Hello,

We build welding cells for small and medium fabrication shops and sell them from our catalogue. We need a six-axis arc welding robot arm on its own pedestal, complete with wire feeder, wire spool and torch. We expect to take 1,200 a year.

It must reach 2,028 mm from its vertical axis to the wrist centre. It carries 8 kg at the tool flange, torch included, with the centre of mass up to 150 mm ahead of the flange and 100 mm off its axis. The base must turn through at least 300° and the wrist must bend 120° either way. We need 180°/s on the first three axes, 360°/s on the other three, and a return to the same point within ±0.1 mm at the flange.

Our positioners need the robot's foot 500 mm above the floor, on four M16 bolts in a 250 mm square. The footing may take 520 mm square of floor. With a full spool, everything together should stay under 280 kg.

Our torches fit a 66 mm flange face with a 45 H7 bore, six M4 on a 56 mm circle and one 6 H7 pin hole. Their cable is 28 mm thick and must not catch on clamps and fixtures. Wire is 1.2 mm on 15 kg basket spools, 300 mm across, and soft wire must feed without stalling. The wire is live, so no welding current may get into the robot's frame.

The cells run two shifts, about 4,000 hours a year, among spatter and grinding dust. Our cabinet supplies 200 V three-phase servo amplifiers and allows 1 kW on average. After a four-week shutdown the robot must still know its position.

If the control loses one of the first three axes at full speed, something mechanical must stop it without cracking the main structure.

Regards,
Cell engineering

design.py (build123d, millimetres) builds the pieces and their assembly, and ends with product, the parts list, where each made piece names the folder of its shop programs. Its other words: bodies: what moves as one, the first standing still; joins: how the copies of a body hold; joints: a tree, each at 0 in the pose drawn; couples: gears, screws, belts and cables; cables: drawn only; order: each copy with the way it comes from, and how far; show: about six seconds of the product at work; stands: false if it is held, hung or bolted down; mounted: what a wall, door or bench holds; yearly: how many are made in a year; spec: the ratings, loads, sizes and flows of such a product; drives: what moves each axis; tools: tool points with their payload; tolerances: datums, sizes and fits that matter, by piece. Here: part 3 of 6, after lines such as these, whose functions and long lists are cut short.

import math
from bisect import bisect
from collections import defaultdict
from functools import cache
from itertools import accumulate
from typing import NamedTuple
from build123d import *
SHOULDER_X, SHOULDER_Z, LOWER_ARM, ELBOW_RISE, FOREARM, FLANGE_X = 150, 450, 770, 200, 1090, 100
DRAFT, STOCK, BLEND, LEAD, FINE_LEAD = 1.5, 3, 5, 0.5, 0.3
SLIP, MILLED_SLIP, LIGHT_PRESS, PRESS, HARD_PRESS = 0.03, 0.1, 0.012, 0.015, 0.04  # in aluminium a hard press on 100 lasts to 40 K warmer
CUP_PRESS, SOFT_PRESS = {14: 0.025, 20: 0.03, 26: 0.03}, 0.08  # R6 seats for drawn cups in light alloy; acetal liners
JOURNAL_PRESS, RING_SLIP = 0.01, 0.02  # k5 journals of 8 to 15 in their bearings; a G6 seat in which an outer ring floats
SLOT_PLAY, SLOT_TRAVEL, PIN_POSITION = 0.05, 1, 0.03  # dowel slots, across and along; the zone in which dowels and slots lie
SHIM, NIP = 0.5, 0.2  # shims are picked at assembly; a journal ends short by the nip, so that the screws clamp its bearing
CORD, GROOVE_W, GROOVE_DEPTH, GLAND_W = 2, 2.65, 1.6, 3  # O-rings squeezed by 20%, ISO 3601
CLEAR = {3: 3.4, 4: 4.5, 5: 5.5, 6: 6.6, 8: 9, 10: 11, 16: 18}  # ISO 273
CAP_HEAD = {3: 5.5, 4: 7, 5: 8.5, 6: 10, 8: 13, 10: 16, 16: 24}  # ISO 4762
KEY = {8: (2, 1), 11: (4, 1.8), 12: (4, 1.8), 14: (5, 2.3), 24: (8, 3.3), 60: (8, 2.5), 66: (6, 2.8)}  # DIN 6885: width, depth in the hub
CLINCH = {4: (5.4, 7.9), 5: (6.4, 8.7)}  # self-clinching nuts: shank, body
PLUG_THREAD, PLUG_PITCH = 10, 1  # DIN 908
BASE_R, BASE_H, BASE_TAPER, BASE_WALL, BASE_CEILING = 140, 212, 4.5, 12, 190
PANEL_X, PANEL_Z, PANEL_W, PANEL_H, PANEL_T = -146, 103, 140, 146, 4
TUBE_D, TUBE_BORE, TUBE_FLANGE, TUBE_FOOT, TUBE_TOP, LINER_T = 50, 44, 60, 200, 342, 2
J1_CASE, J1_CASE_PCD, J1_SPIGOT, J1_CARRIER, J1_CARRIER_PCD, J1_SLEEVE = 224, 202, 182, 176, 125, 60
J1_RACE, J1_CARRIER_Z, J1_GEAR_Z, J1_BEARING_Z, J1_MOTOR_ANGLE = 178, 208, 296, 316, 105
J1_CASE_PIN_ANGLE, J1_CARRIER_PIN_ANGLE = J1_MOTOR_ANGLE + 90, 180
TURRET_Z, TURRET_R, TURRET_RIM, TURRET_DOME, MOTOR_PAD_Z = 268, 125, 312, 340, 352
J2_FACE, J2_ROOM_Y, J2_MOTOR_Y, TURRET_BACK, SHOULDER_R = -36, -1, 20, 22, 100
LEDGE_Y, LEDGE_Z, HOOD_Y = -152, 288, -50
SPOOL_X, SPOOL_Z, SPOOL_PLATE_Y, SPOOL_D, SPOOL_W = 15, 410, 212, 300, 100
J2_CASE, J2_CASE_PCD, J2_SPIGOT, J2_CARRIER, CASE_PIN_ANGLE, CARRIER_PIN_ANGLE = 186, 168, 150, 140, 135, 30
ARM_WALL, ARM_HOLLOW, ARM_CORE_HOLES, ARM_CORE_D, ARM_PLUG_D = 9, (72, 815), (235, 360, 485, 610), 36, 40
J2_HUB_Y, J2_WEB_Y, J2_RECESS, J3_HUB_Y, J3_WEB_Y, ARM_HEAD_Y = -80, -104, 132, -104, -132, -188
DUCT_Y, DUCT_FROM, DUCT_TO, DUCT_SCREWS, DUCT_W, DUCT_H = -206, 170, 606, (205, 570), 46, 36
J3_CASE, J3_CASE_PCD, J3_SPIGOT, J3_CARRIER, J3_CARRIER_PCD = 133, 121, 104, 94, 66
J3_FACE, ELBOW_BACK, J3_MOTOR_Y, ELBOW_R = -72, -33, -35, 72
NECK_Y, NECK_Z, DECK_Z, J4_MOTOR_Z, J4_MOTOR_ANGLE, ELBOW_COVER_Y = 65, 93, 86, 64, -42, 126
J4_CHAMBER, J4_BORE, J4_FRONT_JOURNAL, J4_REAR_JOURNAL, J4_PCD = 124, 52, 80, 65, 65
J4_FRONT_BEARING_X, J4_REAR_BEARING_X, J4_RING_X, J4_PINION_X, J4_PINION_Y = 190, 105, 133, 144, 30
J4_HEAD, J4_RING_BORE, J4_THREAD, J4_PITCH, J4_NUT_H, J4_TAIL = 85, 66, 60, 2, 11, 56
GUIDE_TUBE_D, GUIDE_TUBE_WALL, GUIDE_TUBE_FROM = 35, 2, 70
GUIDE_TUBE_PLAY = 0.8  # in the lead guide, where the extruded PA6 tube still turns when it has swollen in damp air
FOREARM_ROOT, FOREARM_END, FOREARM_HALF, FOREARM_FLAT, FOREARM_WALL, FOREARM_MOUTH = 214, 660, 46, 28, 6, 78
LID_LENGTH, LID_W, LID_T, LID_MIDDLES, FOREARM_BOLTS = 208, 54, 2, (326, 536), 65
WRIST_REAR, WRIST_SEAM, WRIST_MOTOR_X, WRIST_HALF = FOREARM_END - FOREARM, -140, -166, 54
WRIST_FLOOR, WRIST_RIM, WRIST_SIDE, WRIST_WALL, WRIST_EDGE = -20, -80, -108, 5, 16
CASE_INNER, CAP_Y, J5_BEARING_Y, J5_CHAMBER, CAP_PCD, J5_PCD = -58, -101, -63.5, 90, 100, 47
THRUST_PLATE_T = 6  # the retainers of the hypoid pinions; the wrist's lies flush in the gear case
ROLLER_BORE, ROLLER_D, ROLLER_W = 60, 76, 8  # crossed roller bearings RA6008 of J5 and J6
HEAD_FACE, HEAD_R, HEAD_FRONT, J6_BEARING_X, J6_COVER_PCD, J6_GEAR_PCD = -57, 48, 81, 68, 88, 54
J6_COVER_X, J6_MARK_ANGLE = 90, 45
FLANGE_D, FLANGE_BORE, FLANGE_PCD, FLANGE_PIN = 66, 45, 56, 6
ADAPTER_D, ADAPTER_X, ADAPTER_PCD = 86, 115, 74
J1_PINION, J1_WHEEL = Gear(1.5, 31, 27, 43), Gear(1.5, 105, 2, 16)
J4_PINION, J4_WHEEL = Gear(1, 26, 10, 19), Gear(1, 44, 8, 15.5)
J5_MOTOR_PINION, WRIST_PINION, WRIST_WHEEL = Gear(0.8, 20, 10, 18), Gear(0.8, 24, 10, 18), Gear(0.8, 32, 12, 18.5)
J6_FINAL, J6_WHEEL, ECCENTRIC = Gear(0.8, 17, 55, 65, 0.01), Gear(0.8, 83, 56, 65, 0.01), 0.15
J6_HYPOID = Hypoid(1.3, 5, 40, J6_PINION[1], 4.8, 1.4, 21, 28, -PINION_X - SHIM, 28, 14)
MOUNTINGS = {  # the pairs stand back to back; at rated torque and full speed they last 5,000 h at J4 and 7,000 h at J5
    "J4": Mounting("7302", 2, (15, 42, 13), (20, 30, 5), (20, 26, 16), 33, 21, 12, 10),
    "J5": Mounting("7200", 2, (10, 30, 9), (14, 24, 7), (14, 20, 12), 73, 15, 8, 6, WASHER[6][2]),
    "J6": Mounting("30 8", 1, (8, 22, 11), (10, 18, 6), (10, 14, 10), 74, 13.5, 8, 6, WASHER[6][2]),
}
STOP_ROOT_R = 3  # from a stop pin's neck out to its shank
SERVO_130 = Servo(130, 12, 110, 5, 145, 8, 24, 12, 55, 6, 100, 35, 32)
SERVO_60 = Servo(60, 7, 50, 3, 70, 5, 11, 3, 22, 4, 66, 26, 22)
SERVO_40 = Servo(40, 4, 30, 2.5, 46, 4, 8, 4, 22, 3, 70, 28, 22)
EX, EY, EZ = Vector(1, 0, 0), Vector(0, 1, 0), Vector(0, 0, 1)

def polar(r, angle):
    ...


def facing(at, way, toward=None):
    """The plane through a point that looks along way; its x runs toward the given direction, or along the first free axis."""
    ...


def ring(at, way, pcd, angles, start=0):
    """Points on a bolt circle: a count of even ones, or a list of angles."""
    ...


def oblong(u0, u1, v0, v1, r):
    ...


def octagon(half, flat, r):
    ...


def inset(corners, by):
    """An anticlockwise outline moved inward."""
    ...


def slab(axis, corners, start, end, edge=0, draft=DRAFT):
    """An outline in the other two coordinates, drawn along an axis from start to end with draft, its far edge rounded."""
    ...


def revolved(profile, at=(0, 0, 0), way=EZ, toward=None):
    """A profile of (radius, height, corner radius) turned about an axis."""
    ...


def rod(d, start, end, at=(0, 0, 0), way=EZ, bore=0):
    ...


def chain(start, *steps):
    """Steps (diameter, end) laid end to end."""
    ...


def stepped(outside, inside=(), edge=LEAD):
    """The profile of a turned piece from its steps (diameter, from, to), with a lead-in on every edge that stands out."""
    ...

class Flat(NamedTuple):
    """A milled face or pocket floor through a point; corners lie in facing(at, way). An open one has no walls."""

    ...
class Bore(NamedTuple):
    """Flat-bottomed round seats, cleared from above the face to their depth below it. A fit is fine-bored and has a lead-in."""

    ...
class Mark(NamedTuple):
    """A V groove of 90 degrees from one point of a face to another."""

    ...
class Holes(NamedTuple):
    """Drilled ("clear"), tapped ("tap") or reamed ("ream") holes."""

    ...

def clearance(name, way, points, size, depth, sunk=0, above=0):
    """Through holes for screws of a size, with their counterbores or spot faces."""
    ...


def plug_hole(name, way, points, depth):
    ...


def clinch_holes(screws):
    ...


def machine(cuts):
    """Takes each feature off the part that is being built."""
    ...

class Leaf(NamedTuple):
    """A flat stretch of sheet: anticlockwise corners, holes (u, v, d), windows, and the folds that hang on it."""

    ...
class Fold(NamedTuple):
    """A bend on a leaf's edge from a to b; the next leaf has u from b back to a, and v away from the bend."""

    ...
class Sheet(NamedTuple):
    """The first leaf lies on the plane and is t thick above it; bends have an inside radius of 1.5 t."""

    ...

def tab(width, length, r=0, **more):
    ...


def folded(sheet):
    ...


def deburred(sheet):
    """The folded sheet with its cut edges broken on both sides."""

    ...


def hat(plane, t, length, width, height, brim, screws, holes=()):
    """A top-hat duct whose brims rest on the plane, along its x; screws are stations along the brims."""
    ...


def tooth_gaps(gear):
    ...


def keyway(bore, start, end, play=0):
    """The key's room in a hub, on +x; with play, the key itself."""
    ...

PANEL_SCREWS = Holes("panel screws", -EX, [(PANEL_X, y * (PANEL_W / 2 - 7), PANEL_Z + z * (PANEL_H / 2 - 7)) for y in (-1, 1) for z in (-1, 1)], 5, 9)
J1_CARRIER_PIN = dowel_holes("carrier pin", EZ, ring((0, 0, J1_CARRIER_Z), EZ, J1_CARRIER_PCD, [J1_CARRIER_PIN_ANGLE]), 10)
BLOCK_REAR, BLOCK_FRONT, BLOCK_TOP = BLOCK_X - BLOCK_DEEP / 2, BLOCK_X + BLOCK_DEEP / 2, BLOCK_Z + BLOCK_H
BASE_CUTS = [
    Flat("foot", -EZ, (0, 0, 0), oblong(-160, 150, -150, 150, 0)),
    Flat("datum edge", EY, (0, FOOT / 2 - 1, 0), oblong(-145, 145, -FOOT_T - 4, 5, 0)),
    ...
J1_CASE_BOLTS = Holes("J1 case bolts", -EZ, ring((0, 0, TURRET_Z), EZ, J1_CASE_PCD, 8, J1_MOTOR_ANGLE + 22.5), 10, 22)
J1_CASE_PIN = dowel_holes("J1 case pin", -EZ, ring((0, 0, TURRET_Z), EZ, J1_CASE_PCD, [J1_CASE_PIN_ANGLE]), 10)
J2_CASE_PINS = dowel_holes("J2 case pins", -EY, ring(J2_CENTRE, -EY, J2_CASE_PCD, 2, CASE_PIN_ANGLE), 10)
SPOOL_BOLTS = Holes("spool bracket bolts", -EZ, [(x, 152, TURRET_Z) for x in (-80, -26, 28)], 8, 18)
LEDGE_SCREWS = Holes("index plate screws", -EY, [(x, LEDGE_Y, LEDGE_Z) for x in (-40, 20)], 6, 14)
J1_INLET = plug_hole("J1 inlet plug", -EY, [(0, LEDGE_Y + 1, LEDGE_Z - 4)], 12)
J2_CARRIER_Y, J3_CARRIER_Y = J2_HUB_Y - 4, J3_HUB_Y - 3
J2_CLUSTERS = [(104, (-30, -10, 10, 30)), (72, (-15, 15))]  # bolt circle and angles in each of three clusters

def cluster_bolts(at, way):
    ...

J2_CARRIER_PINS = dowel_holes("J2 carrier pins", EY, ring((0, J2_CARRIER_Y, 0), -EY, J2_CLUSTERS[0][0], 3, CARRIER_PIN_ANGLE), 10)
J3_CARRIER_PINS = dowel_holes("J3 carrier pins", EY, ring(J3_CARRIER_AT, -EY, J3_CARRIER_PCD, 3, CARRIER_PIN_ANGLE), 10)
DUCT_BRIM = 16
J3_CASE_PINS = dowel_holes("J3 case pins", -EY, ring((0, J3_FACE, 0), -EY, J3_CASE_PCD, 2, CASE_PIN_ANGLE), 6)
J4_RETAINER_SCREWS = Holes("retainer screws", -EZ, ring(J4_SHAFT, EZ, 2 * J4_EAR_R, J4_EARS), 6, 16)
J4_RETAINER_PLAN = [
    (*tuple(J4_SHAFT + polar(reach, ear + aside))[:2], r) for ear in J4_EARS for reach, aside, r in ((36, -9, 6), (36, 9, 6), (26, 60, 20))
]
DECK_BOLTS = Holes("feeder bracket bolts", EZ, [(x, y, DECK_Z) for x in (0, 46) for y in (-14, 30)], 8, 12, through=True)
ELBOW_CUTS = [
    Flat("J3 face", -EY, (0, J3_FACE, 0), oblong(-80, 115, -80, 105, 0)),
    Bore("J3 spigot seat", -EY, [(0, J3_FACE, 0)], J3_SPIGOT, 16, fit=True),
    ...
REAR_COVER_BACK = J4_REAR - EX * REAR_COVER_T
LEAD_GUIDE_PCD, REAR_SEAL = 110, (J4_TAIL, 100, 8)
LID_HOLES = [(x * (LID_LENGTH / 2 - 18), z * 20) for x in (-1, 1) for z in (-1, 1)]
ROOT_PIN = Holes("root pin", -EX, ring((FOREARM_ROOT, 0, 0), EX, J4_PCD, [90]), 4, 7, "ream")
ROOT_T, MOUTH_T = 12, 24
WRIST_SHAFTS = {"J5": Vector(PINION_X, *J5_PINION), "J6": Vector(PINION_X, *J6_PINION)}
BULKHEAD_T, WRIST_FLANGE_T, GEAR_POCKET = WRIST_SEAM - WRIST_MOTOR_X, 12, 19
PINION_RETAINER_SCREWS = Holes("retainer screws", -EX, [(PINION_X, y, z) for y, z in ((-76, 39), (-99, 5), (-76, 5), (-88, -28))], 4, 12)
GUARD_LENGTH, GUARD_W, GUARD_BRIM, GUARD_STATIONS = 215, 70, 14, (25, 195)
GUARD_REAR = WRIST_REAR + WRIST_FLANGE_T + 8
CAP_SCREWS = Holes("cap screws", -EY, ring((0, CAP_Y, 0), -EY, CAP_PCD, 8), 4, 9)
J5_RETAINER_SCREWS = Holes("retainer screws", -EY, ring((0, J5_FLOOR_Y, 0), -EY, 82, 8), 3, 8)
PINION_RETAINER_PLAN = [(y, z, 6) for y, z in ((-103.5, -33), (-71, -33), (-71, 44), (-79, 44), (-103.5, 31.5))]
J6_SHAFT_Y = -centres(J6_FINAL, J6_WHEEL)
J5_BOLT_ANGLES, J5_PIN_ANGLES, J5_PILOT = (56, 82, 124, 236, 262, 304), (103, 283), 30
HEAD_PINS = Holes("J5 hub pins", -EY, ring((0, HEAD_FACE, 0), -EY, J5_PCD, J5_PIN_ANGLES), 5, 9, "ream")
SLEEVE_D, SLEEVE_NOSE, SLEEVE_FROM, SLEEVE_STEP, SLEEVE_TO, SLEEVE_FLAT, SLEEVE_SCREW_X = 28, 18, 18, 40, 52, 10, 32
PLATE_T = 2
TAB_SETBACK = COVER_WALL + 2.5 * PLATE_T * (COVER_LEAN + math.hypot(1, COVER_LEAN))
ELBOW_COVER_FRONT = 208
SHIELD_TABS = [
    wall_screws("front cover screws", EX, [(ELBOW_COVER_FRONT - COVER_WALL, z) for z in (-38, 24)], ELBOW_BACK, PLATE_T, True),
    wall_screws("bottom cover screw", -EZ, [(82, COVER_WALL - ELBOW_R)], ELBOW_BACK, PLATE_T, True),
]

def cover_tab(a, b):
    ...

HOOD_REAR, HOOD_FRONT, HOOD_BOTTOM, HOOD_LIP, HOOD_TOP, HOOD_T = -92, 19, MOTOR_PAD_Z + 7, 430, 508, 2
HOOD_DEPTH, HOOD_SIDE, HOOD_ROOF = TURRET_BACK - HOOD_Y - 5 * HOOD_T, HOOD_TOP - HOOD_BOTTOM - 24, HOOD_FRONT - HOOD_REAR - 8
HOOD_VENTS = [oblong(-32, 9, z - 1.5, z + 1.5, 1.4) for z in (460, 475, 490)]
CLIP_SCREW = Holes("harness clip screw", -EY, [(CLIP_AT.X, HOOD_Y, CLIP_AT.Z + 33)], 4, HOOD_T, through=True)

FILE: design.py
def hood_wall(width, screws):
    foot = tab(width, 15, 4, holes=[(u, 9, CLEAR[4]) for u in screws])
    return tab(width, HOOD_DEPTH, folds=[Fold((width, HOOD_DEPTH), (0, HOOD_DEPTH), 90, foot)])


HOOD_SHEET = Sheet(
    Plane.XZ.offset(-HOOD_Y - HOOD_T),
    HOOD_T,
    Leaf(
        [
            (HOOD_REAR + 4, HOOD_BOTTOM), (-72, HOOD_BOTTOM), (-72, 432, 8), (0, 432, 8), (6, HOOD_BOTTOM),
            (HOOD_FRONT - 4, HOOD_BOTTOM), (HOOD_FRONT - 4, HOOD_LIP), (HOOD_FRONT, HOOD_LIP), (HOOD_FRONT, HOOD_TOP - 4),
            (HOOD_FRONT - 4, HOOD_TOP), (HOOD_REAR + 4, HOOD_TOP), (HOOD_REAR, HOOD_TOP - 4), (HOOD_REAR, HOOD_BOTTOM + 20),
        ],
        [(x, z, CLINCH[4][0]) for x, _, z in CLIP_SCREW.points],
        HOOD_VENTS,
        [
            Fold((HOOD_FRONT, HOOD_LIP), (HOOD_FRONT, HOOD_TOP - 4), -90, tab(HOOD_TOP - HOOD_LIP - 4, 16, 3)),
            Fold((HOOD_FRONT - 4, HOOD_TOP), (HOOD_REAR + 4, HOOD_TOP), -90, hood_wall(HOOD_ROOF, (18, HOOD_ROOF - 18))),
            Fold((HOOD_REAR, HOOD_TOP - 4), (HOOD_REAR, HOOD_BOTTOM + 20), -90, hood_wall(HOOD_SIDE, (20, 105))),
        ],
    ),
)


def make_harness_hood():
    with BuildPart() as part:
        add(folded(HOOD_SHEET))
    return part.part


SHIELD_SCREWS = Holes("shield screws", EY, [(74, ELBOW_BACK, -4), (104, ELBOW_BACK, 48)], 5, 12)
ELBOW_CUTS.append(SHIELD_SCREWS)
LEAD_HOLE = Vector(122, ELBOW_BACK, -18)
SHIELD_FRONT, SHIELD_BOTTOM = ELBOW_COVER_FRONT - TAB_SETBACK, TAB_SETBACK - ELBOW_R
SHIELD_SHEET = Sheet(
    Plane.XZ.offset(-ELBOW_BACK - PLATE_T),
    PLATE_T,
    Leaf(
        [(50, SHIELD_BOTTOM), (188, SHIELD_BOTTOM), (SHIELD_FRONT, -54), (SHIELD_FRONT, 41), (192, 57, 3), (50, 57, 3)],
        [(LEAD_HOLE.X, LEAD_HOLE.Z, 33), *((x, z, CLEAR[5]) for x, _, z in SHIELD_SCREWS.points)],
        folds=[cover_tab((50, SHIELD_BOTTOM), (188, SHIELD_BOTTOM)), cover_tab((SHIELD_FRONT, -54), (SHIELD_FRONT, 41))],
    ),
)
SHIELD_CUTS = [clinch_holes(screws) for screws in SHIELD_TABS]


def make_motor_shield():
    with BuildPart() as part:
        add(folded(SHIELD_SHEET))
        machine(SHIELD_CUTS)
    return part.part


# ---------------------------------------------------------------- Ducts, lids, panel and brackets

HOLDER_SCREWS = Holes("holder screws", -EY, [(-8, DUCT_Y - DUCT_H, z) for z in (215, 470)], 5, PLATE_T, through=True)
DUCT_SHEET = hat(
    facing((0, DUCT_Y, DUCT_FROM), -EY, EZ), PLATE_T, DUCT_TO - DUCT_FROM, DUCT_W, DUCT_H, DUCT_BRIM, [z - DUCT_FROM for z in DUCT_SCREWS]
)
GUARD_SHEET = hat(facing((GUARD_REAR, WRIST_FLOOR, 0), EY), PLATE_T, GUARD_LENGTH, GUARD_W, FOREARM_HALF - WRIST_FLOOR, GUARD_BRIM, GUARD_STATIONS)
LID_SHEET = Sheet(Plane.XY, LID_T, Leaf(oblong(-LID_LENGTH / 2, LID_LENGTH / 2, -LID_W / 2, LID_W / 2, 4), [(x, z, CLEAR[4]) for x, z in LID_HOLES]))
INDEX_EDGE = BLOCK_TOP + 2
INDEX_SHEET = Sheet(
    Plane.XZ.offset(-LEDGE_Y),
    PLATE_T,
    Leaf(
        [(-52, INDEX_EDGE, 3), (-2, INDEX_EDGE), (0, INDEX_EDGE + 4), (2, INDEX_EDGE), (32, INDEX_EDGE, 3), (32, 298, 3), (-52, 298, 3)],
        [(x, z, CLEAR[6]) for x, _, z in LEDGE_SCREWS.points] + [(x, z, 16) for x, _, z in J1_INLET.points],
    ),
)


def make_arm_duct():
    with BuildPart() as part:
        add(deburred(DUCT_SHEET))
        machine([clinch_holes(HOLDER_SCREWS)])
    return part.part


def make_cable_guard():
    with BuildPart() as part:
        add(folded(GUARD_SHEET))
    return part.part


def make_forearm_lid():
    with BuildPart() as part:
        add(folded(LID_SHEET))
    return part.part


def make_index_plate():
    with BuildPart() as part:
        add(folded(INDEX_SHEET))
    return part.part


# The panel's cut-out and screws are those of a size 24B heavy-duty connector
SOCKET_CUT, SOCKET_BOLTS, PLUG_GLANDS = 112, 130, {20: -20, 14: 24}  # its hood's glands, by the cable's size
PANEL_OUT, SOCKET_Y, BATTERY_Y, STANDOFF_H, STANDOFF_HOLE = PANEL_X - PANEL_T, -30, 28, 10, 4.2
GROMMET_Z, GROMMET_D = PANEL_Z - 42, 10
BOARD_W, BOARD_H, BOARD_T = 44, 66, 1.6
BOARD_INPUT, BOARD_OUTPUTS = (0, -24), [(-10, v) for v in (-4, 8, 20)]
BOARD_AT = Vector(PANEL_OUT + STANDOFF_H, BATTERY_Y, PANEL_Z + 12)
BOARD_HOLES = [(u * (BOARD_W / 2 - 4.5), v * (BOARD_H / 2 - 4.5)) for u in (-1, 1) for v in (-1, 1)]

SOCKET_SCREWS = Holes(
    "socket screws", -EX, [(PANEL_OUT, SOCKET_Y + y, PANEL_Z + z * SOCKET_BOLTS / 2) for y in (-16, 16) for z in (-1, 1)], 4, PANEL_T, through=True
)
BASE_CUTS.append(Holes("room for the socket screws", -EX, SOCKET_SCREWS.moved(-PANEL_T), 5, 2, "clear"))
BATTERY_SCREWS = Holes("battery box screws", -EX, [(PANEL_OUT, BATTERY_Y, PANEL_Z + z) for z in (-58, 58)], 3, PANEL_T, through=True)
STANDOFF_HOLES = Holes("standoffs", -EX, [(PANEL_OUT, BOARD_AT.Y + u, BOARD_AT.Z + v) for u, v in BOARD_HOLES], STANDOFF_HOLE, PANEL_T, "clear", True)
EARTH_SCREW = Holes("earth screw", EX, [(PANEL_X, -5, PANEL_Z - 45)], 4, PANEL_T, through=True)
SPACER_THREADS = Holes("spacers", EX, [(PANEL_X, -5, PANEL_Z + z) for z in (-31, 49)], 5, PANEL_T, through=True)
PANEL_CUTS = [SOCKET_SCREWS, BATTERY_SCREWS, STANDOFF_HOLES, EARTH_SCREW, SPACER_THREADS]
PANEL_SHEET = Sheet(
    Plane.YZ.offset(PANEL_OUT),
    PANEL_T,
    Leaf(
        oblong(-PANEL_W / 2, PANEL_W / 2, PANEL_Z - PANEL_H / 2, PANEL_Z + PANEL_H / 2, 5),
        [(BATTERY_Y, GROMMET_Z, GROMMET_D), *((y, z, CLEAR[5]) for _, y, z in PANEL_SCREWS.points)],
        [oblong(SOCKET_Y - 17.5, SOCKET_Y + 17.5, PANEL_Z - SOCKET_CUT / 2, PANEL_Z + SOCKET_CUT / 2, 2)],
    ),
)


def make_connector_panel():
    with BuildPart() as part:
        add(folded(PANEL_SHEET))
        machine(PANEL_CUTS)
    return part.part


# The plate that grips the harness behind the socket
SPACER_H, CLAMP_T = 60, 3
ENTRY_AT = Vector(PANEL_X + SPACER_H, -28, PANEL_Z + 9)
CLAMP_SHEET = Sheet(
    Plane.YZ.offset(ENTRY_AT.X),
    CLAMP_T,
    Leaf(
        oblong(-54, 4, ENTRY_AT.Z - 48, ENTRY_AT.Z + 48, 9),
        [(ENTRY_AT.Y, ENTRY_AT.Z, TUBE_BORE), *((y, z, CLEAR[5]) for _, y, z in SPACER_THREADS.points)],
    ),
)


def make_clamp_plate():
    with BuildPart() as part:
        add(folded(CLAMP_SHEET))
    return part.part


def make_battery_board():
    """Shares the backup cells among the encoders"""
    with BuildPart() as part:
        with BuildSketch():
            Rectangle(BOARD_W, BOARD_H)
            with Locations(*BOARD_HOLES):
                Circle(1.6, mode=Mode.SUBTRACT)
        extrude(amount=BOARD_T)
    return part.part


BRACKET_T, BRACKET_HALF, BRACKET_REAR, BRACKET_FRONT = 8, 43, -332, -68
RELIEF_HALF, RELIEF_R = 34, 8  # the round reliefs at the flanges' front ends
FEEDER_FEET = [(x, y) for x in (-300, -130) for y in (-26, 26)]
BRACKET_HOLDER = Holes("holder screw", -EY, [(-200, -BRACKET_HALF - 2.5 * BRACKET_T, 52)], 5, BRACKET_T, through=True)
FEEDER_SHEET = Sheet(
    Plane.XY.offset(DECK_Z),
    BRACKET_T,
    Leaf(
        [
            (BRACKET_REAR, -BRACKET_HALF), (BRACKET_FRONT, -BRACKET_HALF), (BRACKET_FRONT, -RELIEF_HALF, RELIEF_R),
            (-32, -30, 10), (62, -30, 10), (62, 46, 10), (-24, 46, 10), (-48, RELIEF_HALF, 20),
            (BRACKET_FRONT, RELIEF_HALF, RELIEF_R), (BRACKET_FRONT, BRACKET_HALF), (BRACKET_REAR, BRACKET_HALF),
        ],
        [*((x, y, CLEAR[8]) for x, y, _ in DECK_BOLTS.points)],
        [oblong(x - 9, x + 9, y - 3.3, y + 3.3, 3.2) for x, y in FEEDER_FEET],  # slots line the feeder up
        [
            Fold((BRACKET_REAR, -BRACKET_HALF), (BRACKET_FRONT, -BRACKET_HALF), -90, tab(BRACKET_FRONT - BRACKET_REAR, 34, 12)),
            Fold((BRACKET_FRONT, BRACKET_HALF), (BRACKET_REAR, BRACKET_HALF), -90, tab(BRACKET_FRONT - BRACKET_REAR, 34, 12)),
        ],
    ),
)
SPOOL_BEND, SPOOL_FOOT, GUIDE_AT = TURRET_Z + 1.5 * BRACKET_T, (-95, 43), Vector(-200, SPOOL_PLATE_Y + BRACKET_T, 574)
SPOOL_SHEET = Sheet(
    Plane.XZ.offset(-SPOOL_PLATE_Y - BRACKET_T),
    BRACKET_T,
    Leaf(
        [
            (SPOOL_FOOT[0], SPOOL_BEND), (SPOOL_FOOT[1], SPOOL_BEND), (58, 560, 40), (44, 626, 24), (-75, 626, 200), (-217, 582, 6), (-209, 558, 6),
            (-72, 602, 180), (-13, 600, 8), (-30, 400, 40), (SPOOL_FOOT[0], 300, 10),
        ],
        [(SPOOL_X, SPOOL_Z, CLEAR[10]), (GUIDE_AT.X, GUIDE_AT.Z, CLEAR[6])],
        folds=[
            Fold(
                (SPOOL_FOOT[0], SPOOL_BEND), (SPOOL_FOOT[1], SPOOL_BEND), 90,
                tab(
                    SPOOL_FOOT[1] - SPOOL_FOOT[0], 66, 8,
                    holes=[(SPOOL_FOOT[1] - x, SPOOL_PLATE_Y - 1.5 * BRACKET_T - y, CLEAR[8]) for x, y, _ in SPOOL_BOLTS.points]
                ),
            )
        ],
    ),
)


def make_feeder_bracket():
    with BuildPart() as part:
        add(deburred(FEEDER_SHEET))
        machine([BRACKET_HOLDER])
    return part.part


def make_spool_bracket():
    with BuildPart() as part:
        add(deburred(SPOOL_SHEET))
    return part.part


# ---------------------------------------------------------------- Turned pieces: steps (diameter, from, to), outside and inside


def gear_blank(gear, hub, bore):
    return chain(0, (hub, gear.start), (2 * gear.tip, gear.end)), chain(0, (bore, gear.end))


def j6_mark(way, z, inner, outer):
    return Mark("J6 zero mark", way, *((*polar(d / 2, J6_MARK_ANGLE), z) for d in (inner, outer + 1)))


def stop_pin_blank(stop):
    """The seat's mouth is at z = 0."""
    return chain(-stop.depth, (stop.shank - SLIP, 0), (stop.neck, stop.out)), ()


def stop_pin_cuts(stop):
    return [Holes("pulling thread", EZ, [(0, 0, stop.out)], stop.thread, 1.5 * stop.thread)]


TUBE_GROOVE, CAP_GROOVE = TUBE_FOOT + 2.5, -CAP_Y - 4.3
CABLE_TUBE = (
    chain(
        TUBE_FOOT, (TUBE_FLANGE - SLIP, TUBE_GROOVE), (TUBE_FLANGE - 2 * GROOVE_DEPTH, TUBE_GROOVE + GROOVE_W),
        (TUBE_FLANGE - SLIP, J1_CARRIER_Z), (TUBE_D, TUBE_TOP)
    ),
    chain(TUBE_FOOT, (TUBE_BORE, TUBE_TOP)),
)
J1_WHEEL_BLANK = chain(0, (80, J1_WHEEL.start), (2 * J1_WHEEL.tip, J1_WHEEL.end), (80, 19), (68, 20)), chain(0, (J1_SLEEVE, 20))
J1_PINION_BLANK = gear_blank(J1_PINION, 38, SERVO_130.shaft)
J4_PINION_BLANK, J4_WHEEL_BLANK = gear_blank(J4_PINION, 20, SERVO_60.shaft), gear_blank(J4_WHEEL, 22, MOUNTINGS["J4"].seat)
WRIST_PINION_BLANK, WRIST_WHEEL_BLANK = gear_blank(WRIST_PINION, 15, SERVO_40.shaft), gear_blank(WRIST_WHEEL, 14, MOUNTINGS["J5"].seat)
J5_PINION_BLANK = gear_blank(J5_MOTOR_PINION, 13.5, SERVO_40.shaft)
J4_HUB_X, J4_KEY_X, J4_KEY_LENGTH, RUN_OUT = J4_REAR_BEARING_X + 10 + SHIM, 117, 14, 3.15
J4_SPINDLE = (
    chain(
        REAR_COVER_BACK.X - 1, (J4_TAIL, J4_REAR_BEARING_X - J4_NUT_H), (J4_THREAD, J4_REAR_BEARING_X + NIP - RUN_OUT),
        (J4_THREAD - 3, J4_REAR_BEARING_X + NIP), (J4_REAR_JOURNAL + PRESS, J4_HUB_X + 1), (J4_RING_BORE + HARD_PRESS, J4_RING_X),
        (74, J4_FRONT_BEARING_X - 1), (J4_FRONT_JOURNAL + PRESS, J4_FRONT_BEARING_X + 10), (J4_HEAD - SLIP, FOREARM_ROOT),
    ),
    chain(REAR_COVER_BACK.X - 1, (J4_BORE, FOREARM_ROOT)),
)
SPINDLE_BOLTS = Holes("forearm bolts", EZ, ring((0, 0, FOREARM_ROOT), EZ, J4_PCD, 8, 22.5), 6, 15)
J4_KEY_W, J4_KEY_FLOOR = KEY[J4_RING_BORE][0], J4_RING_BORE / 2 - 3.4
J4_SPINDLE_CUTS = [
    SPINDLE_BOLTS,
    ROOT_PIN._replace(way=EZ, points=ring((0, 0, FOREARM_ROOT), EZ, J4_PCD, [90])),
    Flat("keyseat", EX, (J4_KEY_FLOOR, 0, J4_KEY_X), oblong(-J4_KEY_W / 2, J4_KEY_W / 2, 0, J4_KEY_LENGTH, 2.9), 4, False),
]
# Acetal liners keep the leads off the steel of J1 and J4, and the guide tube keeps the torch cable apart from those of J4
CABLE_TUBE_LINER = (
    chain(BASE_CEILING - 6, (TUBE_BORE - 1, TUBE_TOP - 30), (TUBE_BORE + SOFT_PRESS, TUBE_TOP), (TUBE_D, TUBE_TOP + 3)),
    chain(BASE_CEILING - 6, (TUBE_BORE - 2 * LINER_T, TUBE_TOP + 3)),
)
SPINDLE_LINER = (
    chain(REAR_COVER_BACK.X - 3, (J4_TAIL, REAR_COVER_BACK.X - 1), (J4_BORE + SOFT_PRESS, J4_HUB_X), (J4_BORE - 1, FOREARM_ROOT + ROOT_T + 8)),
    chain(REAR_COVER_BACK.X - 3, (J4_BORE - 2 * LINER_T, FOREARM_ROOT + ROOT_T + 8)),
)
LEAD_GUIDE_T, LEAD_GUIDE_WEB = 11, 7
LEAD_GUIDE = chain(0, (LEAD_GUIDE_PCD + 12, LEAD_GUIDE_T)), chain(0, (GUIDE_TUBE_D + GUIDE_TUBE_PLAY, LEAD_GUIDE_WEB), (J4_TAIL + 4, LEAD_GUIDE_T))
LEAD_GUIDE_CUTS = [
    *clearance("screws", -EZ, ring((0, 0, 0), EZ, LEAD_GUIDE_PCD, 4, 45), 4, LEAD_GUIDE_T, 4),
    Flat("lead window", -EZ, (0, 0, LEAD_GUIDE_WEB + 0.5), oblong(-25, -6, -14, 14, 4.2), LEAD_GUIDE_WEB + 0.5, False),
]
J5_RING_Z, TRANSFER_BEARING_Z = ROLLER_W - J5_BEARING_Y, SLEEVE_FROM - J6_SHAFT_Y
TRANSFER_COLLAR = TRANSFER_BEARING_Z + 8, TRANSFER_BEARING_Z + 13  # between the two bearings; the oil seal runs on it
J6_RING_Z, J6_RING_BACK, J5_BOLT_GRIP = TRANSFER_COLLAR[1] + 8, 97, 20
J5_HUB = (
    chain(-HEAD_FACE - 2, (J5_PILOT - SLIP, -HEAD_FACE), (64, -J5_BEARING_Y), (ROLLER_BORE + PRESS, J5_RING_Z - NIP), (32 - SLIP, J6_RING_Z)),
    chain(-HEAD_FACE - 2, (26 - LIGHT_PRESS, TRANSFER_COLLAR[0]), (22, TRANSFER_COLLAR[1]), (26 - LIGHT_PRESS, J6_RING_Z)),
)
J5_HUB_CUTS = [
    *clearance("head bolts", EZ, ring((0, 0, J5_RING_Z), EZ, J5_PCD, J5_BOLT_ANGLES), 5, J5_RING_Z + HEAD_FACE),
    Holes("head pins", EZ, ring((0, 0, J5_RING_Z), EZ, J5_PCD, J5_PIN_ANGLES), HEAD_PINS.d + SLIP, J5_RING_Z + HEAD_FACE, "ream", True),
]
MITRE_FRONT, MITRE_BACK, MITRE_BORE, MITRE_FLAT, RING_FLAT, TRANSFER_END = 9, SLEEVE_FROM - SHIM, 8, 3.2, 4, J6_RING_BACK - 0.5
TRANSFER_SHAFT = chain(
    MITRE_FRONT - J6_SHAFT_Y, (MITRE_BORE + PRESS, TRANSFER_BEARING_Z + NIP), (10 + JOURNAL_PRESS, TRANSFER_COLLAR[0]), (14, TRANSFER_COLLAR[1]),
    (10 + JOURNAL_PRESS, TRANSFER_END),
), ()
TRANSFER_SCREW = Holes("end screw", EZ, [(0, 0, TRANSFER_END)], 4, 12)
TRANSFER_CUTS = [
    Flat("mitre flat", EX, (MITRE_FLAT, 0, MITRE_BACK - J6_SHAFT_Y), oblong(-10, 10, -14, -0.5, 3.2), 3, False),
    Flat("ring gear flat", EX, (RING_FLAT, 0, J6_RING_Z), oblong(-10, 10, 5, 24, 3.2), 3, False),
    TRANSFER_SCREW,
]
J6_SHAFT = chain(MITRE_FRONT, (MITRE_BORE + JOURNAL_PRESS, SLEEVE_FROM + 7), (10, J6_FINAL.start), (2 * J6_FINAL.tip, J6_FINAL.end)), ()
J6_SHAFT_CUTS = [Flat("mitre flat", EX, (MITRE_FLAT, 0, MITRE_BACK), oblong(-10, 10, -14, -0.5, 3.2), 3, False)]
J6_SLEEVE = (
    chain(SLEEVE_FROM, (SLEEVE_D - PRESS, SLEEVE_STEP), (SLEEVE_NOSE - PRESS, SLEEVE_TO)),
    chain(SLEEVE_FROM, (22 - LIGHT_PRESS, SLEEVE_FROM + 7), (18, SLEEVE_FROM + 8), (12, SLEEVE_TO - 10), (14 - PRESS, SLEEVE_TO)),
)
J6_SLEEVE_BLANK = [(round(d) + 0.4, a, b) for d, a, b in J6_SLEEVE[0]], J6_SLEEVE[1]
J6_SLEEVE_CUTS = [Flat("flat for the set screws", EX, (SLEEVE_FLAT, 0, SLEEVE_SCREW_X), oblong(-16, 16, -4, 4, 3.2), 5, False)]
J6_SPLIT = J6_BEARING_X + 3
J6_WHEEL_BLANK = chain(
    49, (50, J6_WHEEL.start), (2 * J6_WHEEL.tip, J6_WHEEL.end), (64, J6_BEARING_X), (ROLLER_BORE + PRESS, J6_SPLIT)
), chain(49, (FLANGE_BORE + 0.5, J6_SPLIT))
J6_GEAR_BOLTS = Holes("flange bolts", EZ, ring((0, 0, J6_SPLIT), EZ, J6_GEAR_PCD, (30, 150, 210, 270, 330)), 3, 9)
TOOL_FLANGE = (
    chain(J6_SPLIT + NIP, (ROLLER_BORE + PRESS, J6_BEARING_X + ROLLER_W), (FLANGE_D, FLANGE_X)),
    chain(J6_SPLIT + NIP, (FLANGE_BORE, FLANGE_X)),
)
TOOL_BOLTS = Holes("tool bolts", EZ, ring((0, 0, FLANGE_X), EZ, FLANGE_PCD, 6), 4, 8)
TOOL_PIN = Holes("tool pin", EZ, ring((0, 0, FLANGE_X), EZ, FLANGE_PCD, [90]), FLANGE_PIN, 8, "ream")
TOOL_FLANGE_CUTS = [
    TOOL_BOLTS,
    TOOL_PIN,
    *clearance("gear bolts", EZ, J6_GEAR_BOLTS.moved(FLANGE_X - J6_SPLIT), 3, FLANGE_X - J6_SPLIT, 12),
    j6_mark(EZ, FLANGE_X, FLANGE_PCD, FLANGE_D),
]
J6_COVER = (
    chain(J6_BEARING_X + ROLLER_W, (ROLLER_D - PRESS - SLIP, HEAD_FRONT), (2 * HEAD_R, J6_COVER_X)),
    chain(J6_BEARING_X + ROLLER_W, (71, J6_COVER_X - 5), (76, J6_COVER_X)),
)
J6_COVER_CUTS = [
    *clearance("cover screws", EZ, ring((0, 0, J6_COVER_X), EZ, J6_COVER_PCD, 8, 22.5), 3, J6_COVER_X - HEAD_FRONT, 3),
    j6_mark(EZ, J6_COVER_X, 78, 2 * HEAD_R),
]
WRIST_CAP = (
    chain(
        -CAP_Y - 6, (J5_CHAMBER - SLIP, CAP_GROOVE), (J5_CHAMBER - 2 * GROOVE_DEPTH, CAP_GROOVE + GROOVE_W),
        (J5_CHAMBER - SLIP, -CAP_Y), (2 * WRIST_HALF + 3, -WRIST_SIDE)
    ),
    (),
)
CAP_PLUGS = plug_hole("oil plugs", EZ, ring((0, 0, -WRIST_SIDE), EZ, 73, (60, 300)), 13)
WRIST_CAP_CUTS = [
    *clearance("cap screws", EZ, ring((0, 0, -WRIST_SIDE), EZ, CAP_PCD, len(CAP_SCREWS.points)), 4, CAP_Y - WRIST_SIDE, 4),
    CAP_PLUGS,
    Bore("ring gear room", -EZ, [(0, 0, -CAP_Y - 6)], 2 * J6_HYPOID.outer + 3, 3.5),
    Bore("end screw room", -EZ, [(0, 0, -CAP_Y - 2.5)], 18, 3.5),
]
TORCH_ADAPTER = chain(FLANGE_X - 8, (ADAPTER_D, ADAPTER_X)), chain(FLANGE_X - 8, (FLANGE_D + 0.1, FLANGE_X), (48, FLANGE_X + 2), (40, ADAPTER_X))
TORCH_BOLTS = Holes("torch bolts", EZ, ring((0, 0, ADAPTER_X), EZ, ADAPTER_PCD, 6, 30), 4, 10)
ADAPTER_CUTS = [
    *clearance("flange bolts", EZ, TOOL_BOLTS.moved(ADAPTER_X - FLANGE_X), 4, ADAPTER_X - FLANGE_X, 9),
    TORCH_BOLTS,
    Holes("pin", -EZ, TOOL_PIN.points, FLANGE_PIN + 0.1, 7, "clear"),
    j6_mark(-EZ, FLANGE_X - 8, ADAPTER_PCD, ADAPTER_D),
]
INSULATING_SLEEVE = chain(48, (FLANGE_BORE - 0.2, FLANGE_X), (47.6, FLANGE_X + 2)), chain(48, (40, FLANGE_X + 2))


def turned(steps, edge=LEAD):
    return revolved(stepped(*steps, edge))


def spur_gear(gear, blank):
    with BuildPart() as part:
        add(turned(blank, FINE_LEAD))
        add(keyway(*blank[1][0]), mode=Mode.SUBTRACT)
        add(tooth_gaps(gear), mode=Mode.SUBTRACT)
    return part.part


def make_j1_pinion():
    return spur_gear(J1_PINION, J1_PINION_BLANK)


def make_j1_centre_gear():
    return spur_gear(J1_WHEEL, J1_WHEEL_BLANK)


def make_j4_pinion():
    return spur_gear(J4_PINION, J4_PINION_BLANK)


def make_j4_gear():
    return spur_gear(J4_WHEEL, J4_WHEEL_BLANK)


def make_j5_pinion():
    return spur_gear(J5_MOTOR_PINION, J5_PINION_BLANK)


def make_wrist_pinion():
    return spur_gear(WRIST_PINION, WRIST_PINION_BLANK)


def make_wrist_gear():
    return spur_gear(WRIST_WHEEL, WRIST_WHEEL_BLANK)


def make_j6_pinion_shaft():
    with BuildPart() as part:
        add(turned(J6_SHAFT, FINE_LEAD))
        machine(J6_SHAFT_CUTS)
        add(tooth_gaps(J6_FINAL), mode=Mode.SUBTRACT)
    return part.part


def make_j6_gear():
    with BuildPart() as part:
        add(turned(J6_WHEEL_BLANK, FINE_LEAD))
        machine([J6_GEAR_BOLTS])
        add(tooth_gaps(J6_WHEEL), mode=Mode.SUBTRACT)
    return part.part


def make_cable_tube():
    with BuildPart() as part:
        add(turned(CABLE_TUBE))
    return part.part


def make_j4_spindle():
    with BuildPart() as part:
        add(turned(J4_SPINDLE))
        machine(J4_SPINDLE_CUTS)
    return part.part


def make_cable_tube_liner():
    with BuildPart() as part:
        add(turned(CABLE_TUBE_LINER))
    return part.part


def make_spindle_liner():
    with BuildPart() as part:
        add(turned(SPINDLE_LINER))
    return part.part


def make_lead_guide():
    with BuildPart() as part:
        add(turned(LEAD_GUIDE))
        machine(LEAD_GUIDE_CUTS)
    return part.part


GUIDE_TUBE_TO = FOREARM_END + WRIST_FLANGE_T + 6


def make_guide_tube():
    with BuildPart() as part:
        add(rod(GUIDE_TUBE_D, GUIDE_TUBE_FROM, GUIDE_TUBE_TO, bore=GUIDE_TUBE_D - 2 * GUIDE_TUBE_WALL))
    return part.part


def make_stop_pin(stop):
    with BuildPart() as part:
        add(turned(stop_pin_blank(stop)))
        shoulder = part.faces().filter_by(Plane.XY).sort_by(Axis.Z)[1]
        fillet(shoulder.inner_wires()[0].edges(), STOP_ROOT_R)
        machine(stop_pin_cuts(stop))
    return part.part


def make_j5_hub():
    with BuildPart() as part:
        add(turned(J5_HUB, FINE_LEAD))
        machine(J5_HUB_CUTS)
    return part.part


def make_j6_transfer_shaft():
    with BuildPart() as part:
        add(turned(TRANSFER_SHAFT, FINE_LEAD))
        machine(TRANSFER_CUTS)
    return part.part


def make_j6_bearing_sleeve():
    """Its outside is ground off centre: two set screws on the flat rock it until the pinion has its play, and lock it."""
    with BuildPart() as part:
        add(turned(J6_SLEEVE_BLANK, FINE_LEAD))
        machine(J6_SLEEVE_CUTS)
        add([rod(d + 4, a, b, (0, ECCENTRIC, 0), bore=d) for d, a, b in J6_SLEEVE[0]], mode=Mode.SUBTRACT)
    return part.part


def make_tool_flange():
    with BuildPart() as part:
        add(turned(TOOL_FLANGE))
        machine(TOOL_FLANGE_CUTS)
    return part.part


def make_j6_cover():
    with BuildPart() as part:
        add(turned(J6_COVER))
        machine(J6_COVER_CUTS)
    return part.part


def make_wrist_cap():
    with BuildPart() as part:
        add(turned(WRIST_CAP))
        machine(WRIST_CAP_CUTS)
    return part.part


def make_torch_adapter():
    with BuildPart() as part:
        add(turned(TORCH_ADAPTER))
        machine(ADAPTER_CUTS)
    return part.part


def make_insulating_sleeve():
    with BuildPart() as part:
        add(turned(INSULATING_SLEEVE))
    return part.part


# ---------------------------------------------------------------- Standard parts

SOCKET_KEY = {3: 2.5, 4: 3, 5: 4, 6: 5, 8: 6, 10: 8, 16: 14}
SPACER_SCREW = Holes("screw", EZ, [(0, 0, SPACER_H)], 5, 12)


def hexagon(across, start, end):
    with BuildPart() as part:
        with BuildSketch(Plane.XY.offset(start)):
            RegularPolygon(across / 2, 6, major_radius=False)
        extrude(amount=end - start)
    return part.part


def shank(d, length):
    tip = min(0.12 * d, 0.6)
    return [(0, -length), (d / 2 - tip, -length), (d / 2, tip - length), (d / 2, 0)]


def make_cap_screw(d, length):
    r = CAP_HEAD[d] / 2
    with BuildPart() as part:
        add(revolved([*shank(d, length), (r, 0), (r, 0.9 * d), (0.9 * r, d), (0, d)]))
        add(hexagon(SOCKET_KEY[d], 0.45 * d, d), mode=Mode.SUBTRACT)
    return part.part


def make_button_screw(d, length):
    with BuildPart() as part:
        add(revolved([*shank(d, length), (0.95 * d, 0), (0.95 * d, 0.1 * d), (0.72 * d, 0.4 * d, d / 2), (0.4 * d, 0.55 * d), (0, 0.55 * d)]))
        add(hexagon(SOCKET_KEY[d] - 0.5, 0.2 * d, d), mode=Mode.SUBTRACT)
    return part.part


def make_set_screw(d, length):
    with BuildPart() as part:
        add(revolved([*shank(d, length), (0, 0)]))
        add(hexagon(d / 2, -d / 2, 0), mode=Mode.SUBTRACT)
    return part.part


def make_screw_plug():
    with BuildPart() as part:
        add(revolved([*shank(PLUG_THREAD, 7), (7, 0), (7, 3, 0.5), (0, 3)]))
        add(hexagon(5, -2, 3), mode=Mode.SUBTRACT)
    return part.part


def make_nut(d, across, height):
    with BuildPart() as part:
        add(hexagon(across, 0, height))
        add(rod(d, 0, height), mode=Mode.SUBTRACT)
    return part.part


def make_bearing_nut():
    """KM12, ISO 2982"""
    with BuildPart() as part:
        add(revolved([(J4_THREAD / 2, 0), (36.5, 0), (40, 2), (40, J4_NUT_H), (J4_THREAD / 2, J4_NUT_H)]))
        with PolarLocations(40, 4):
            Box(6, 7, 3 * J4_NUT_H, mode=Mode.SUBTRACT)
    return part.part


def make_hex_spacer():
    with BuildPart() as part:
        add([hexagon(8, 0, SPACER_H), revolved([*shank(5, 6), (0, 0)])])
        machine([SPACER_SCREW])
    return part.part


def make_ring(bore, d, height):
    with BuildPart() as part:
        add(rod(d, 0, height, bore=bore))
    return part.part


def make_dowel(d, length):
    with BuildPart() as part:
        add(turned((chain(0, (d + PRESS, length)), ()), min(d / 10, 0.6)))
    return part.part


def make_diamond_pin(d, length):
    """Its outer half is relieved along X, which points at the round dowel, and bears on two lands."""
    with BuildPart() as part:
        add(make_dowel(d, length))
        with BuildSketch(Plane.XY.offset(length / 2)):
            Circle(d)
            Polygon((0.4 * d, 0), (0, 0.62 * d), (-0.4 * d, 0), (0, -0.62 * d), mode=Mode.SUBTRACT)
        extrude(amount=length / 2, mode=Mode.SUBTRACT)
    return part.part


def make_stop_buffer(stop):
    return make_ring(stop.neck - 0.5, stop.buffer, stop.buffer_length)


def make_clinch_nut(d):
    with BuildPart() as part:
        add([rod(CLINCH[d][0], -0.9, 0, bore=d), rod(CLINCH[d][1], 0, 2, bore=d)])
    return part.part


def make_key(bore, length, oversize=PRESS):
    width, depth = KEY[bore]
    half = (width + oversize) / 2
    top = bore / 2 + depth - 0.2
    with BuildPart() as part:
        add(slab("x", oblong(-half, half, 0, length, width / 2 - 0.1), top - width, top, draft=0))
    return part.part


def make_eyebolt():
    with BuildPart() as part:
        add(revolved([*shank(10, 17), (12.5, 0), (12.5, 4), (7, 10), (0, 10)]))
        with Locations(Plane.XZ.shift_origin((0, 0, 25))):
            Torus(17.5, 5)
    return part.part


def make_o_ring(bore):
    with BuildPart() as part:
        Torus((bore + CORD) / 2, CORD / 2)
    return part.part


def make_lip_seal(shaft, d, width):
    r, out = shaft / 2, d / 2 + 0.05
    with BuildPart() as part:
        add(revolved(
            [
                (r + 0.6, 0), (out, 0), (out, width), (out - 1.4, width), (out - 1.4, 1.5), (r + 2, 1.5), (r + 1.6, width - 0.6),
                (r - 0.15, width - 1.2)
            ]
        ))
    return part.part


def make_bearing_ring(bore, d, width, outer):
    r, depth = bore / 2, (d - bore) / 2
    a, b, race = 0.25 * width, 0.75 * width, r + 0.78 * depth
    if outer:
        land, race, seat = r + 0.7 * depth, race + 0.02, d / 2
        profile = [
            (land, 0), (seat, 0, 0.3), (seat, width, 0.3), (land, width),
            (land, b + 0.02), (race, b + 0.02), (race, a - 0.02), (land, a - 0.02),
        ]
    else:
        land = r + 0.33 * depth
        profile = [(r, 0), (land, 0), (land, a), (race, a), (race, b), (land, b), (land, width), (r, width)]
    with BuildPart() as part:
        add(revolved(profile))
    return part.part


def make_needle_bearing(shaft, d, width):
    """A drawn cup; its bore is the circle inside the needles as fitted, F8."""
    return make_ring(shaft + SLIP, d, width)


def make_standoff():
    with BuildPart() as part:
        add(rod(STANDOFF_HOLE, 0, STANDOFF_H, bore=3))
    return part.part


def make_hole_plug():
    r = ARM_PLUG_D / 2
    with BuildPart() as part:
        add(revolved([(0, -2), (r - 2, -2), (r - 2, -7), (r + 0.4, -7, 1), (r + 0.4, 0, 1), (0, 0)]))
    return part.part


# Retainers clamp the outer rings of bearings between two shims: the inner one sets the mesh, and the one under the retainer is
# then picked to stand 0.05 proud of the seat
RETAINER_T = 3
SHIM_BORES = {14: 8.1, 15: 10.1, 22: 19, 30: 25, 42: 36, 72: 65.1, 76: 71, 100: 93}  # by the outside diameter
J4_RETAINER = Sheet(Plane.XY.offset(NECK_Z - THRUST_PLATE_T), THRUST_PLATE_T, Leaf(J4_RETAINER_PLAN, [(J4_PINION_X, J4_PINION_Y, 24)]))
J4_RETAINER_CUTS = clearance("screws", -EZ, J4_RETAINER_SCREWS.moved(THRUST_PLATE_T), 6, THRUST_PLATE_T)
J5_RETAINER = Sheet(
    Plane.XY, RETAINER_T, Leaf(oblong(-44.7, 44.7, -44.7, 44.7, 44.7), [(0, 0, 71), *((p.X, p.Z, CLEAR[3]) for p in J5_RETAINER_SCREWS.points)])
)
PINION_RETAINER = Sheet(Plane.YZ.offset(WRIST_SEAM), THRUST_PLATE_T, Leaf(PINION_RETAINER_PLAN, [(p.Y, p.Z, 16) for p in WRIST_SHAFTS.values()]))
PINION_RETAINER_CUTS = clearance("screws", -EX, PINION_RETAINER_SCREWS.moved(THRUST_PLATE_T), 4, THRUST_PLATE_T)


def make_shim(d):
    return make_ring(SHIM_BORES[d], d - 0.1, SHIM)


def make_j4_retainer():
    with BuildPart() as part:
        add(folded(J4_RETAINER))
        machine(J4_RETAINER_CUTS)
    return part.part


def make_j5_retainer():
    with BuildPart() as part:
        add(folded(J5_RETAINER))
    return part.part


def make_pinion_retainer():
    with BuildPart() as part:
        add(folded(PINION_RETAINER))
        machine(PINION_RETAINER_CUTS)
    return part.part


# ---------------------------------------------------------------- Servo motors: flange face on z = 0, shaft up, sockets on +x


def servo_flat(servo):
    return (servo.pcd - CAP_HEAD[servo.screw] - 1) / math.sqrt(2) - servo.square / 2


def servo_socket(servo, encoder):
    """The middle and the size of the keyed power or encoder socket with its plug."""
    size = {130: 20, 90: 16, 60: 14, 40: 9}[servo.square]
    z = -servo.stator - (servo.brake + size / 2 + 1 if encoder else servo.brake / 2)
    return Vector(servo.square / 2 + size / 2 - 1, (-0.55 if encoder else 0.55) * servo_flat(servo), z), size

def socket_body(servo, encoder):
    middle, size = servo_socket(servo, encoder)
    plan = oblong(middle.Y - size / 2, middle.Y + size / 2, middle.Z - size / 2, middle.Z + size / 2, size / 5)
    return slab("x", plan, 0.35 * servo.square, middle.X + size / 2, 1, 0)


def make_servo_stator(servo):
    half = servo.square / 2
    corner = min((servo.pcd / 2 + servo.screw + 2) * math.sqrt(2) - half, half - 2)
    with BuildPart() as part:
        add(slab("z", octagon(half, corner, 1), 0, -servo.flange, draft=0))
        add(slab("z", octagon(half, servo_flat(servo), 2), -servo.flange, -servo.stator, draft=0))
        add(turned((chain(-1, (servo.pilot - SLIP, servo.pilot_length)), ())))
        add(rod(servo.shaft + 6, -servo.stator, servo.pilot_length), mode=Mode.SUBTRACT)
        add(rod(half + 1, -servo.stator, -servo.flange - 8), mode=Mode.SUBTRACT)
        add([rod(CLEAR[servo.screw], -servo.flange, 0, p) for p in ring((0, 0, 0), EZ, servo.pcd, 4, 45)], mode=Mode.SUBTRACT)
    return part.part


def make_servo_brake(servo):
    with BuildPart() as part:
        add(slab("z", octagon(servo.square / 2, servo_flat(servo), 2), -servo.stator, -servo.stator - servo.brake, 1, 0))
        add(socket_body(servo, False))
        add(rod(servo.shaft + 6, -servo.stator - servo.brake, -servo.stator), mode=Mode.SUBTRACT)
    return part.part


def make_servo_encoder(servo):
    front = -servo.stator - servo.brake
    with BuildPart() as part:
        add(slab("z", inset(octagon(servo.square / 2, servo_flat(servo), 9), 1), front, front - servo.encoder, 3, 6))
        add(socket_body(servo, True))
        add(rod(servo.shaft + 7, front - 12, front), mode=Mode.SUBTRACT)
    return part.part


def shaft_end(servo):
    return Holes("end screw", EZ, [(0, 0, servo.tip - 0.5)], servo.end_screw, 2.5 * servo.end_screw)


def make_servo_rotor(servo):
    journal, rear = servo.shaft + 6 - 0.04, -servo.stator - servo.brake - 10
    steps = chain(
        rear, (journal, 0.1 - servo.stator), (servo.square / 2, -servo.flange - 8.1), (journal, servo.shoulder),
        (servo.shaft - 0.01, servo.tip - 0.5)
    )
    with BuildPart() as part:
        add(turned((steps, ())))
        add(keyway(servo.shaft, servo.shoulder + 2, servo.tip - 3, 0.02))
        machine([shaft_end(servo)])
    return part.part


# ---------------------------------------------------------------- Cycloidal reducers: case, carrier and input gear

J1_CARRIER_THREADS = Holes("carrier", -EZ, ring((0, 0, J1_CARRIER_Z), EZ, J1_CARRIER_PCD, 9), 10, 20)
J2_CARRIER_THREADS = Holes("carrier", EZ, cluster_bolts((0, 0, -J2_CARRIER_Y), EZ), 8, 18)
J3_CASE_THREADS = Holes("case", -EZ, ring((0, 0, -J3_FACE), EZ, J3_CASE_PCD, 12), 6, 16)
J1_GROOVE, J2_GROOVE, J3_GROOVE = TURRET_Z + 1.2, -J2_FACE - 8, -J3_FACE - 8


def grooved(d, groove, end):
    return (d - SLIP, groove), (d - 2 * GROOVE_DEPTH, groove + GROOVE_W), (d - SLIP, end)


def dowel_slots(pins, z, way, pcd, start):
    """A reducer or ring gear is centred by its pilot; the dowels go into radial slots of the face at z, and only clock it"""
    face, width = Plane.XY.offset(z), pins.d + SLOT_PLAY
    with BuildPart() as part:
        for across, depth, taper in ((width, pins.drilled, 0), (width + 2 * LEAD, 2 * LEAD, 45)):
            with BuildSketch(face):
                with PolarLocations(pcd / 2, len(pins.points), start):
                    SlotCenterToCenter(SLOT_TRAVEL, across)
            extrude(amount=depth, dir=-way, taper=taper)
    return part.part


def make_j1_reducer_case():
    low, top = BASE_H + 2, TURRET_Z + 5.5
    with BuildPart() as part:
        add(turned(
            (chain(low, (J1_CASE, TURRET_Z), *grooved(J1_SPIGOT, J1_GROOVE, top)), chain(low, (178, 218), (156, 224), (J1_RACE, 262), (156, top)))
        ))
        add(dowel_slots(J1_CASE_PIN, TURRET_Z, EZ, J1_CASE_PCD, J1_CASE_PIN_ANGLE), mode=Mode.SUBTRACT)
        machine(clearance("case", -EZ, J1_CASE_BOLTS.moved(TURRET_Z - low), 10, TURRET_Z - low, TURRET_Z - low - 26))
    return part.part


def make_j1_reducer_carrier():
    outside = chain(J1_CARRIER_Z, (J1_CARRIER - MILLED_SLIP, 217), (155.92, 224.04), (J1_RACE - 0.08, 261.96), (155.92, 284))
    with BuildPart() as part:
        add(turned((outside, chain(J1_CARRIER_Z, (TUBE_D + 2, 250), (67, 284)))))
        machine([J1_CARRIER_THREADS])
        add(dowel_slots(J1_CARRIER_PIN, J1_CARRIER_Z, -EZ, J1_CARRIER_PCD, J1_CARRIER_PIN_ANGLE), mode=Mode.SUBTRACT)
        add([rod(8, J1_CARRIER_Z, 284, p) for p in ring(ORIGIN, EZ, 84, 3)], mode=Mode.SUBTRACT)  # the grease's ways past the cranks
        add(rod(96, J1_CARRIER_Z, J1_CARRIER_Z + 4, bore=72), mode=Mode.SUBTRACT)
    return part.part


def make_j1_reducer_input():
    """It comes loose with the reducer, and slides into the carrier once its gear and bearing are pressed on"""
    top = J1_BEARING_Z + 10
    outside = chain(250.04, (66.92, J1_GEAR_Z), (J1_SLEEVE + PRESS, top))
    with BuildPart() as part:
        add(turned((outside, chain(250.04, (TUBE_D + 2, top)))))
        add(keyway(J1_SLEEVE, J1_GEAR_Z + 1, J1_BEARING_Z - 2, 0.02))
    return part.part


def make_j2_reducer_case():
    rear, front = -J2_FACE - 20, -J2_HUB_Y - 3
    with BuildPart() as part:
        add(turned(
            (chain(rear, *grooved(J2_SPIGOT, J2_GROOVE, -J2_FACE), (J2_CASE, front)), chain(rear, (134, 40), (146, 64), (J2_CARRIER + 0.05, front)))
        ))
        machine(clearance("case", EZ, ring((0, 0, front), EZ, J2_CASE_PCD, 12), 8, front + J2_FACE, 10))
        add(dowel_slots(J2_CASE_PINS, -J2_FACE, -EZ, J2_CASE_PCD, CASE_PIN_ANGLE), mode=Mode.SUBTRACT)
        machine([Mark("zero mark", EY, (0, J2_CASE / 2, -J2_FACE), (0, J2_CASE / 2, front))])
    return part.part


def make_j2_reducer_carrier():
    with BuildPart() as part:
        add(turned((chain(6, (133.92, 40.04), (145.92, 63.96), (J2_CARRIER - SLIP, -J2_CARRIER_Y)), chain(6, (39, 42), (23, -J2_CARRIER_Y)))))
        machine([J2_CARRIER_THREADS])
        add(dowel_slots(J2_CARRIER_PINS, -J2_CARRIER_Y, EZ, J2_CLUSTERS[0][0], CARRIER_PIN_ANGLE), mode=Mode.SUBTRACT)
    return part.part


def make_j3_reducer_case():
    rear, front = -J3_FACE - 14, -J3_HUB_Y - 3
    with BuildPart() as part:
        add(turned(
            (chain(rear, *grooved(J3_SPIGOT, J3_GROOVE, -J3_FACE), (J3_CASE, front)), chain(rear, (90, 76), (102, 92), (J3_CARRIER + 0.05, front)))
        ))
        machine([J3_CASE_THREADS])
        add(dowel_slots(J3_CASE_PINS, -J3_FACE, -EZ, J3_CASE_PCD, CASE_PIN_ANGLE), mode=Mode.SUBTRACT)
        machine([Mark("zero mark", -EY, (0, -J3_CASE / 2, -J3_FACE), (0, -J3_CASE / 2, front))])
    return part.part


def make_j3_reducer_carrier():
    rear = -J3_FACE - 14
    with BuildPart() as part:
        add(turned((chain(rear, (89.92, 76.04), (101.92, 91.96), (J3_CARRIER - SLIP, -J3_CARRIER_Y)), chain(rear, (29, 72), (17, -J3_CARRIER_Y)))))
        machine(clearance("carrier", -EZ, ring((0, 0, rear), EZ, J3_CARRIER_PCD, 6), 10, -J3_CARRIER_Y - rear, 10))
        add(dowel_slots(J3_CARRIER_PINS, -J3_CARRIER_Y, EZ, J3_CARRIER_PCD, CARRIER_PIN_ANGLE), mode=Mode.SUBTRACT)
        add([rod(6, rear, -J3_CARRIER_Y, p) for p in ring(ORIGIN, EZ, 40, 3, 30)], mode=Mode.SUBTRACT)  # the grease's ways past the cranks
    return part.part


def make_input_gear(servo, d, length):
    """The reducer's input gear, keyed on the motor's shaft."""
    outside = chain(servo.shoulder, (servo.shaft + 14, servo.tip + 5), (d, servo.tip + length))
    inside = chain(servo.shoulder, (servo.shaft, servo.tip), (CLEAR[servo.end_screw], servo.tip + length))
    with BuildPart() as part:
        add(turned((outside, inside)))
        add(keyway(*inside[0]), mode=Mode.SUBTRACT)
    return part.part
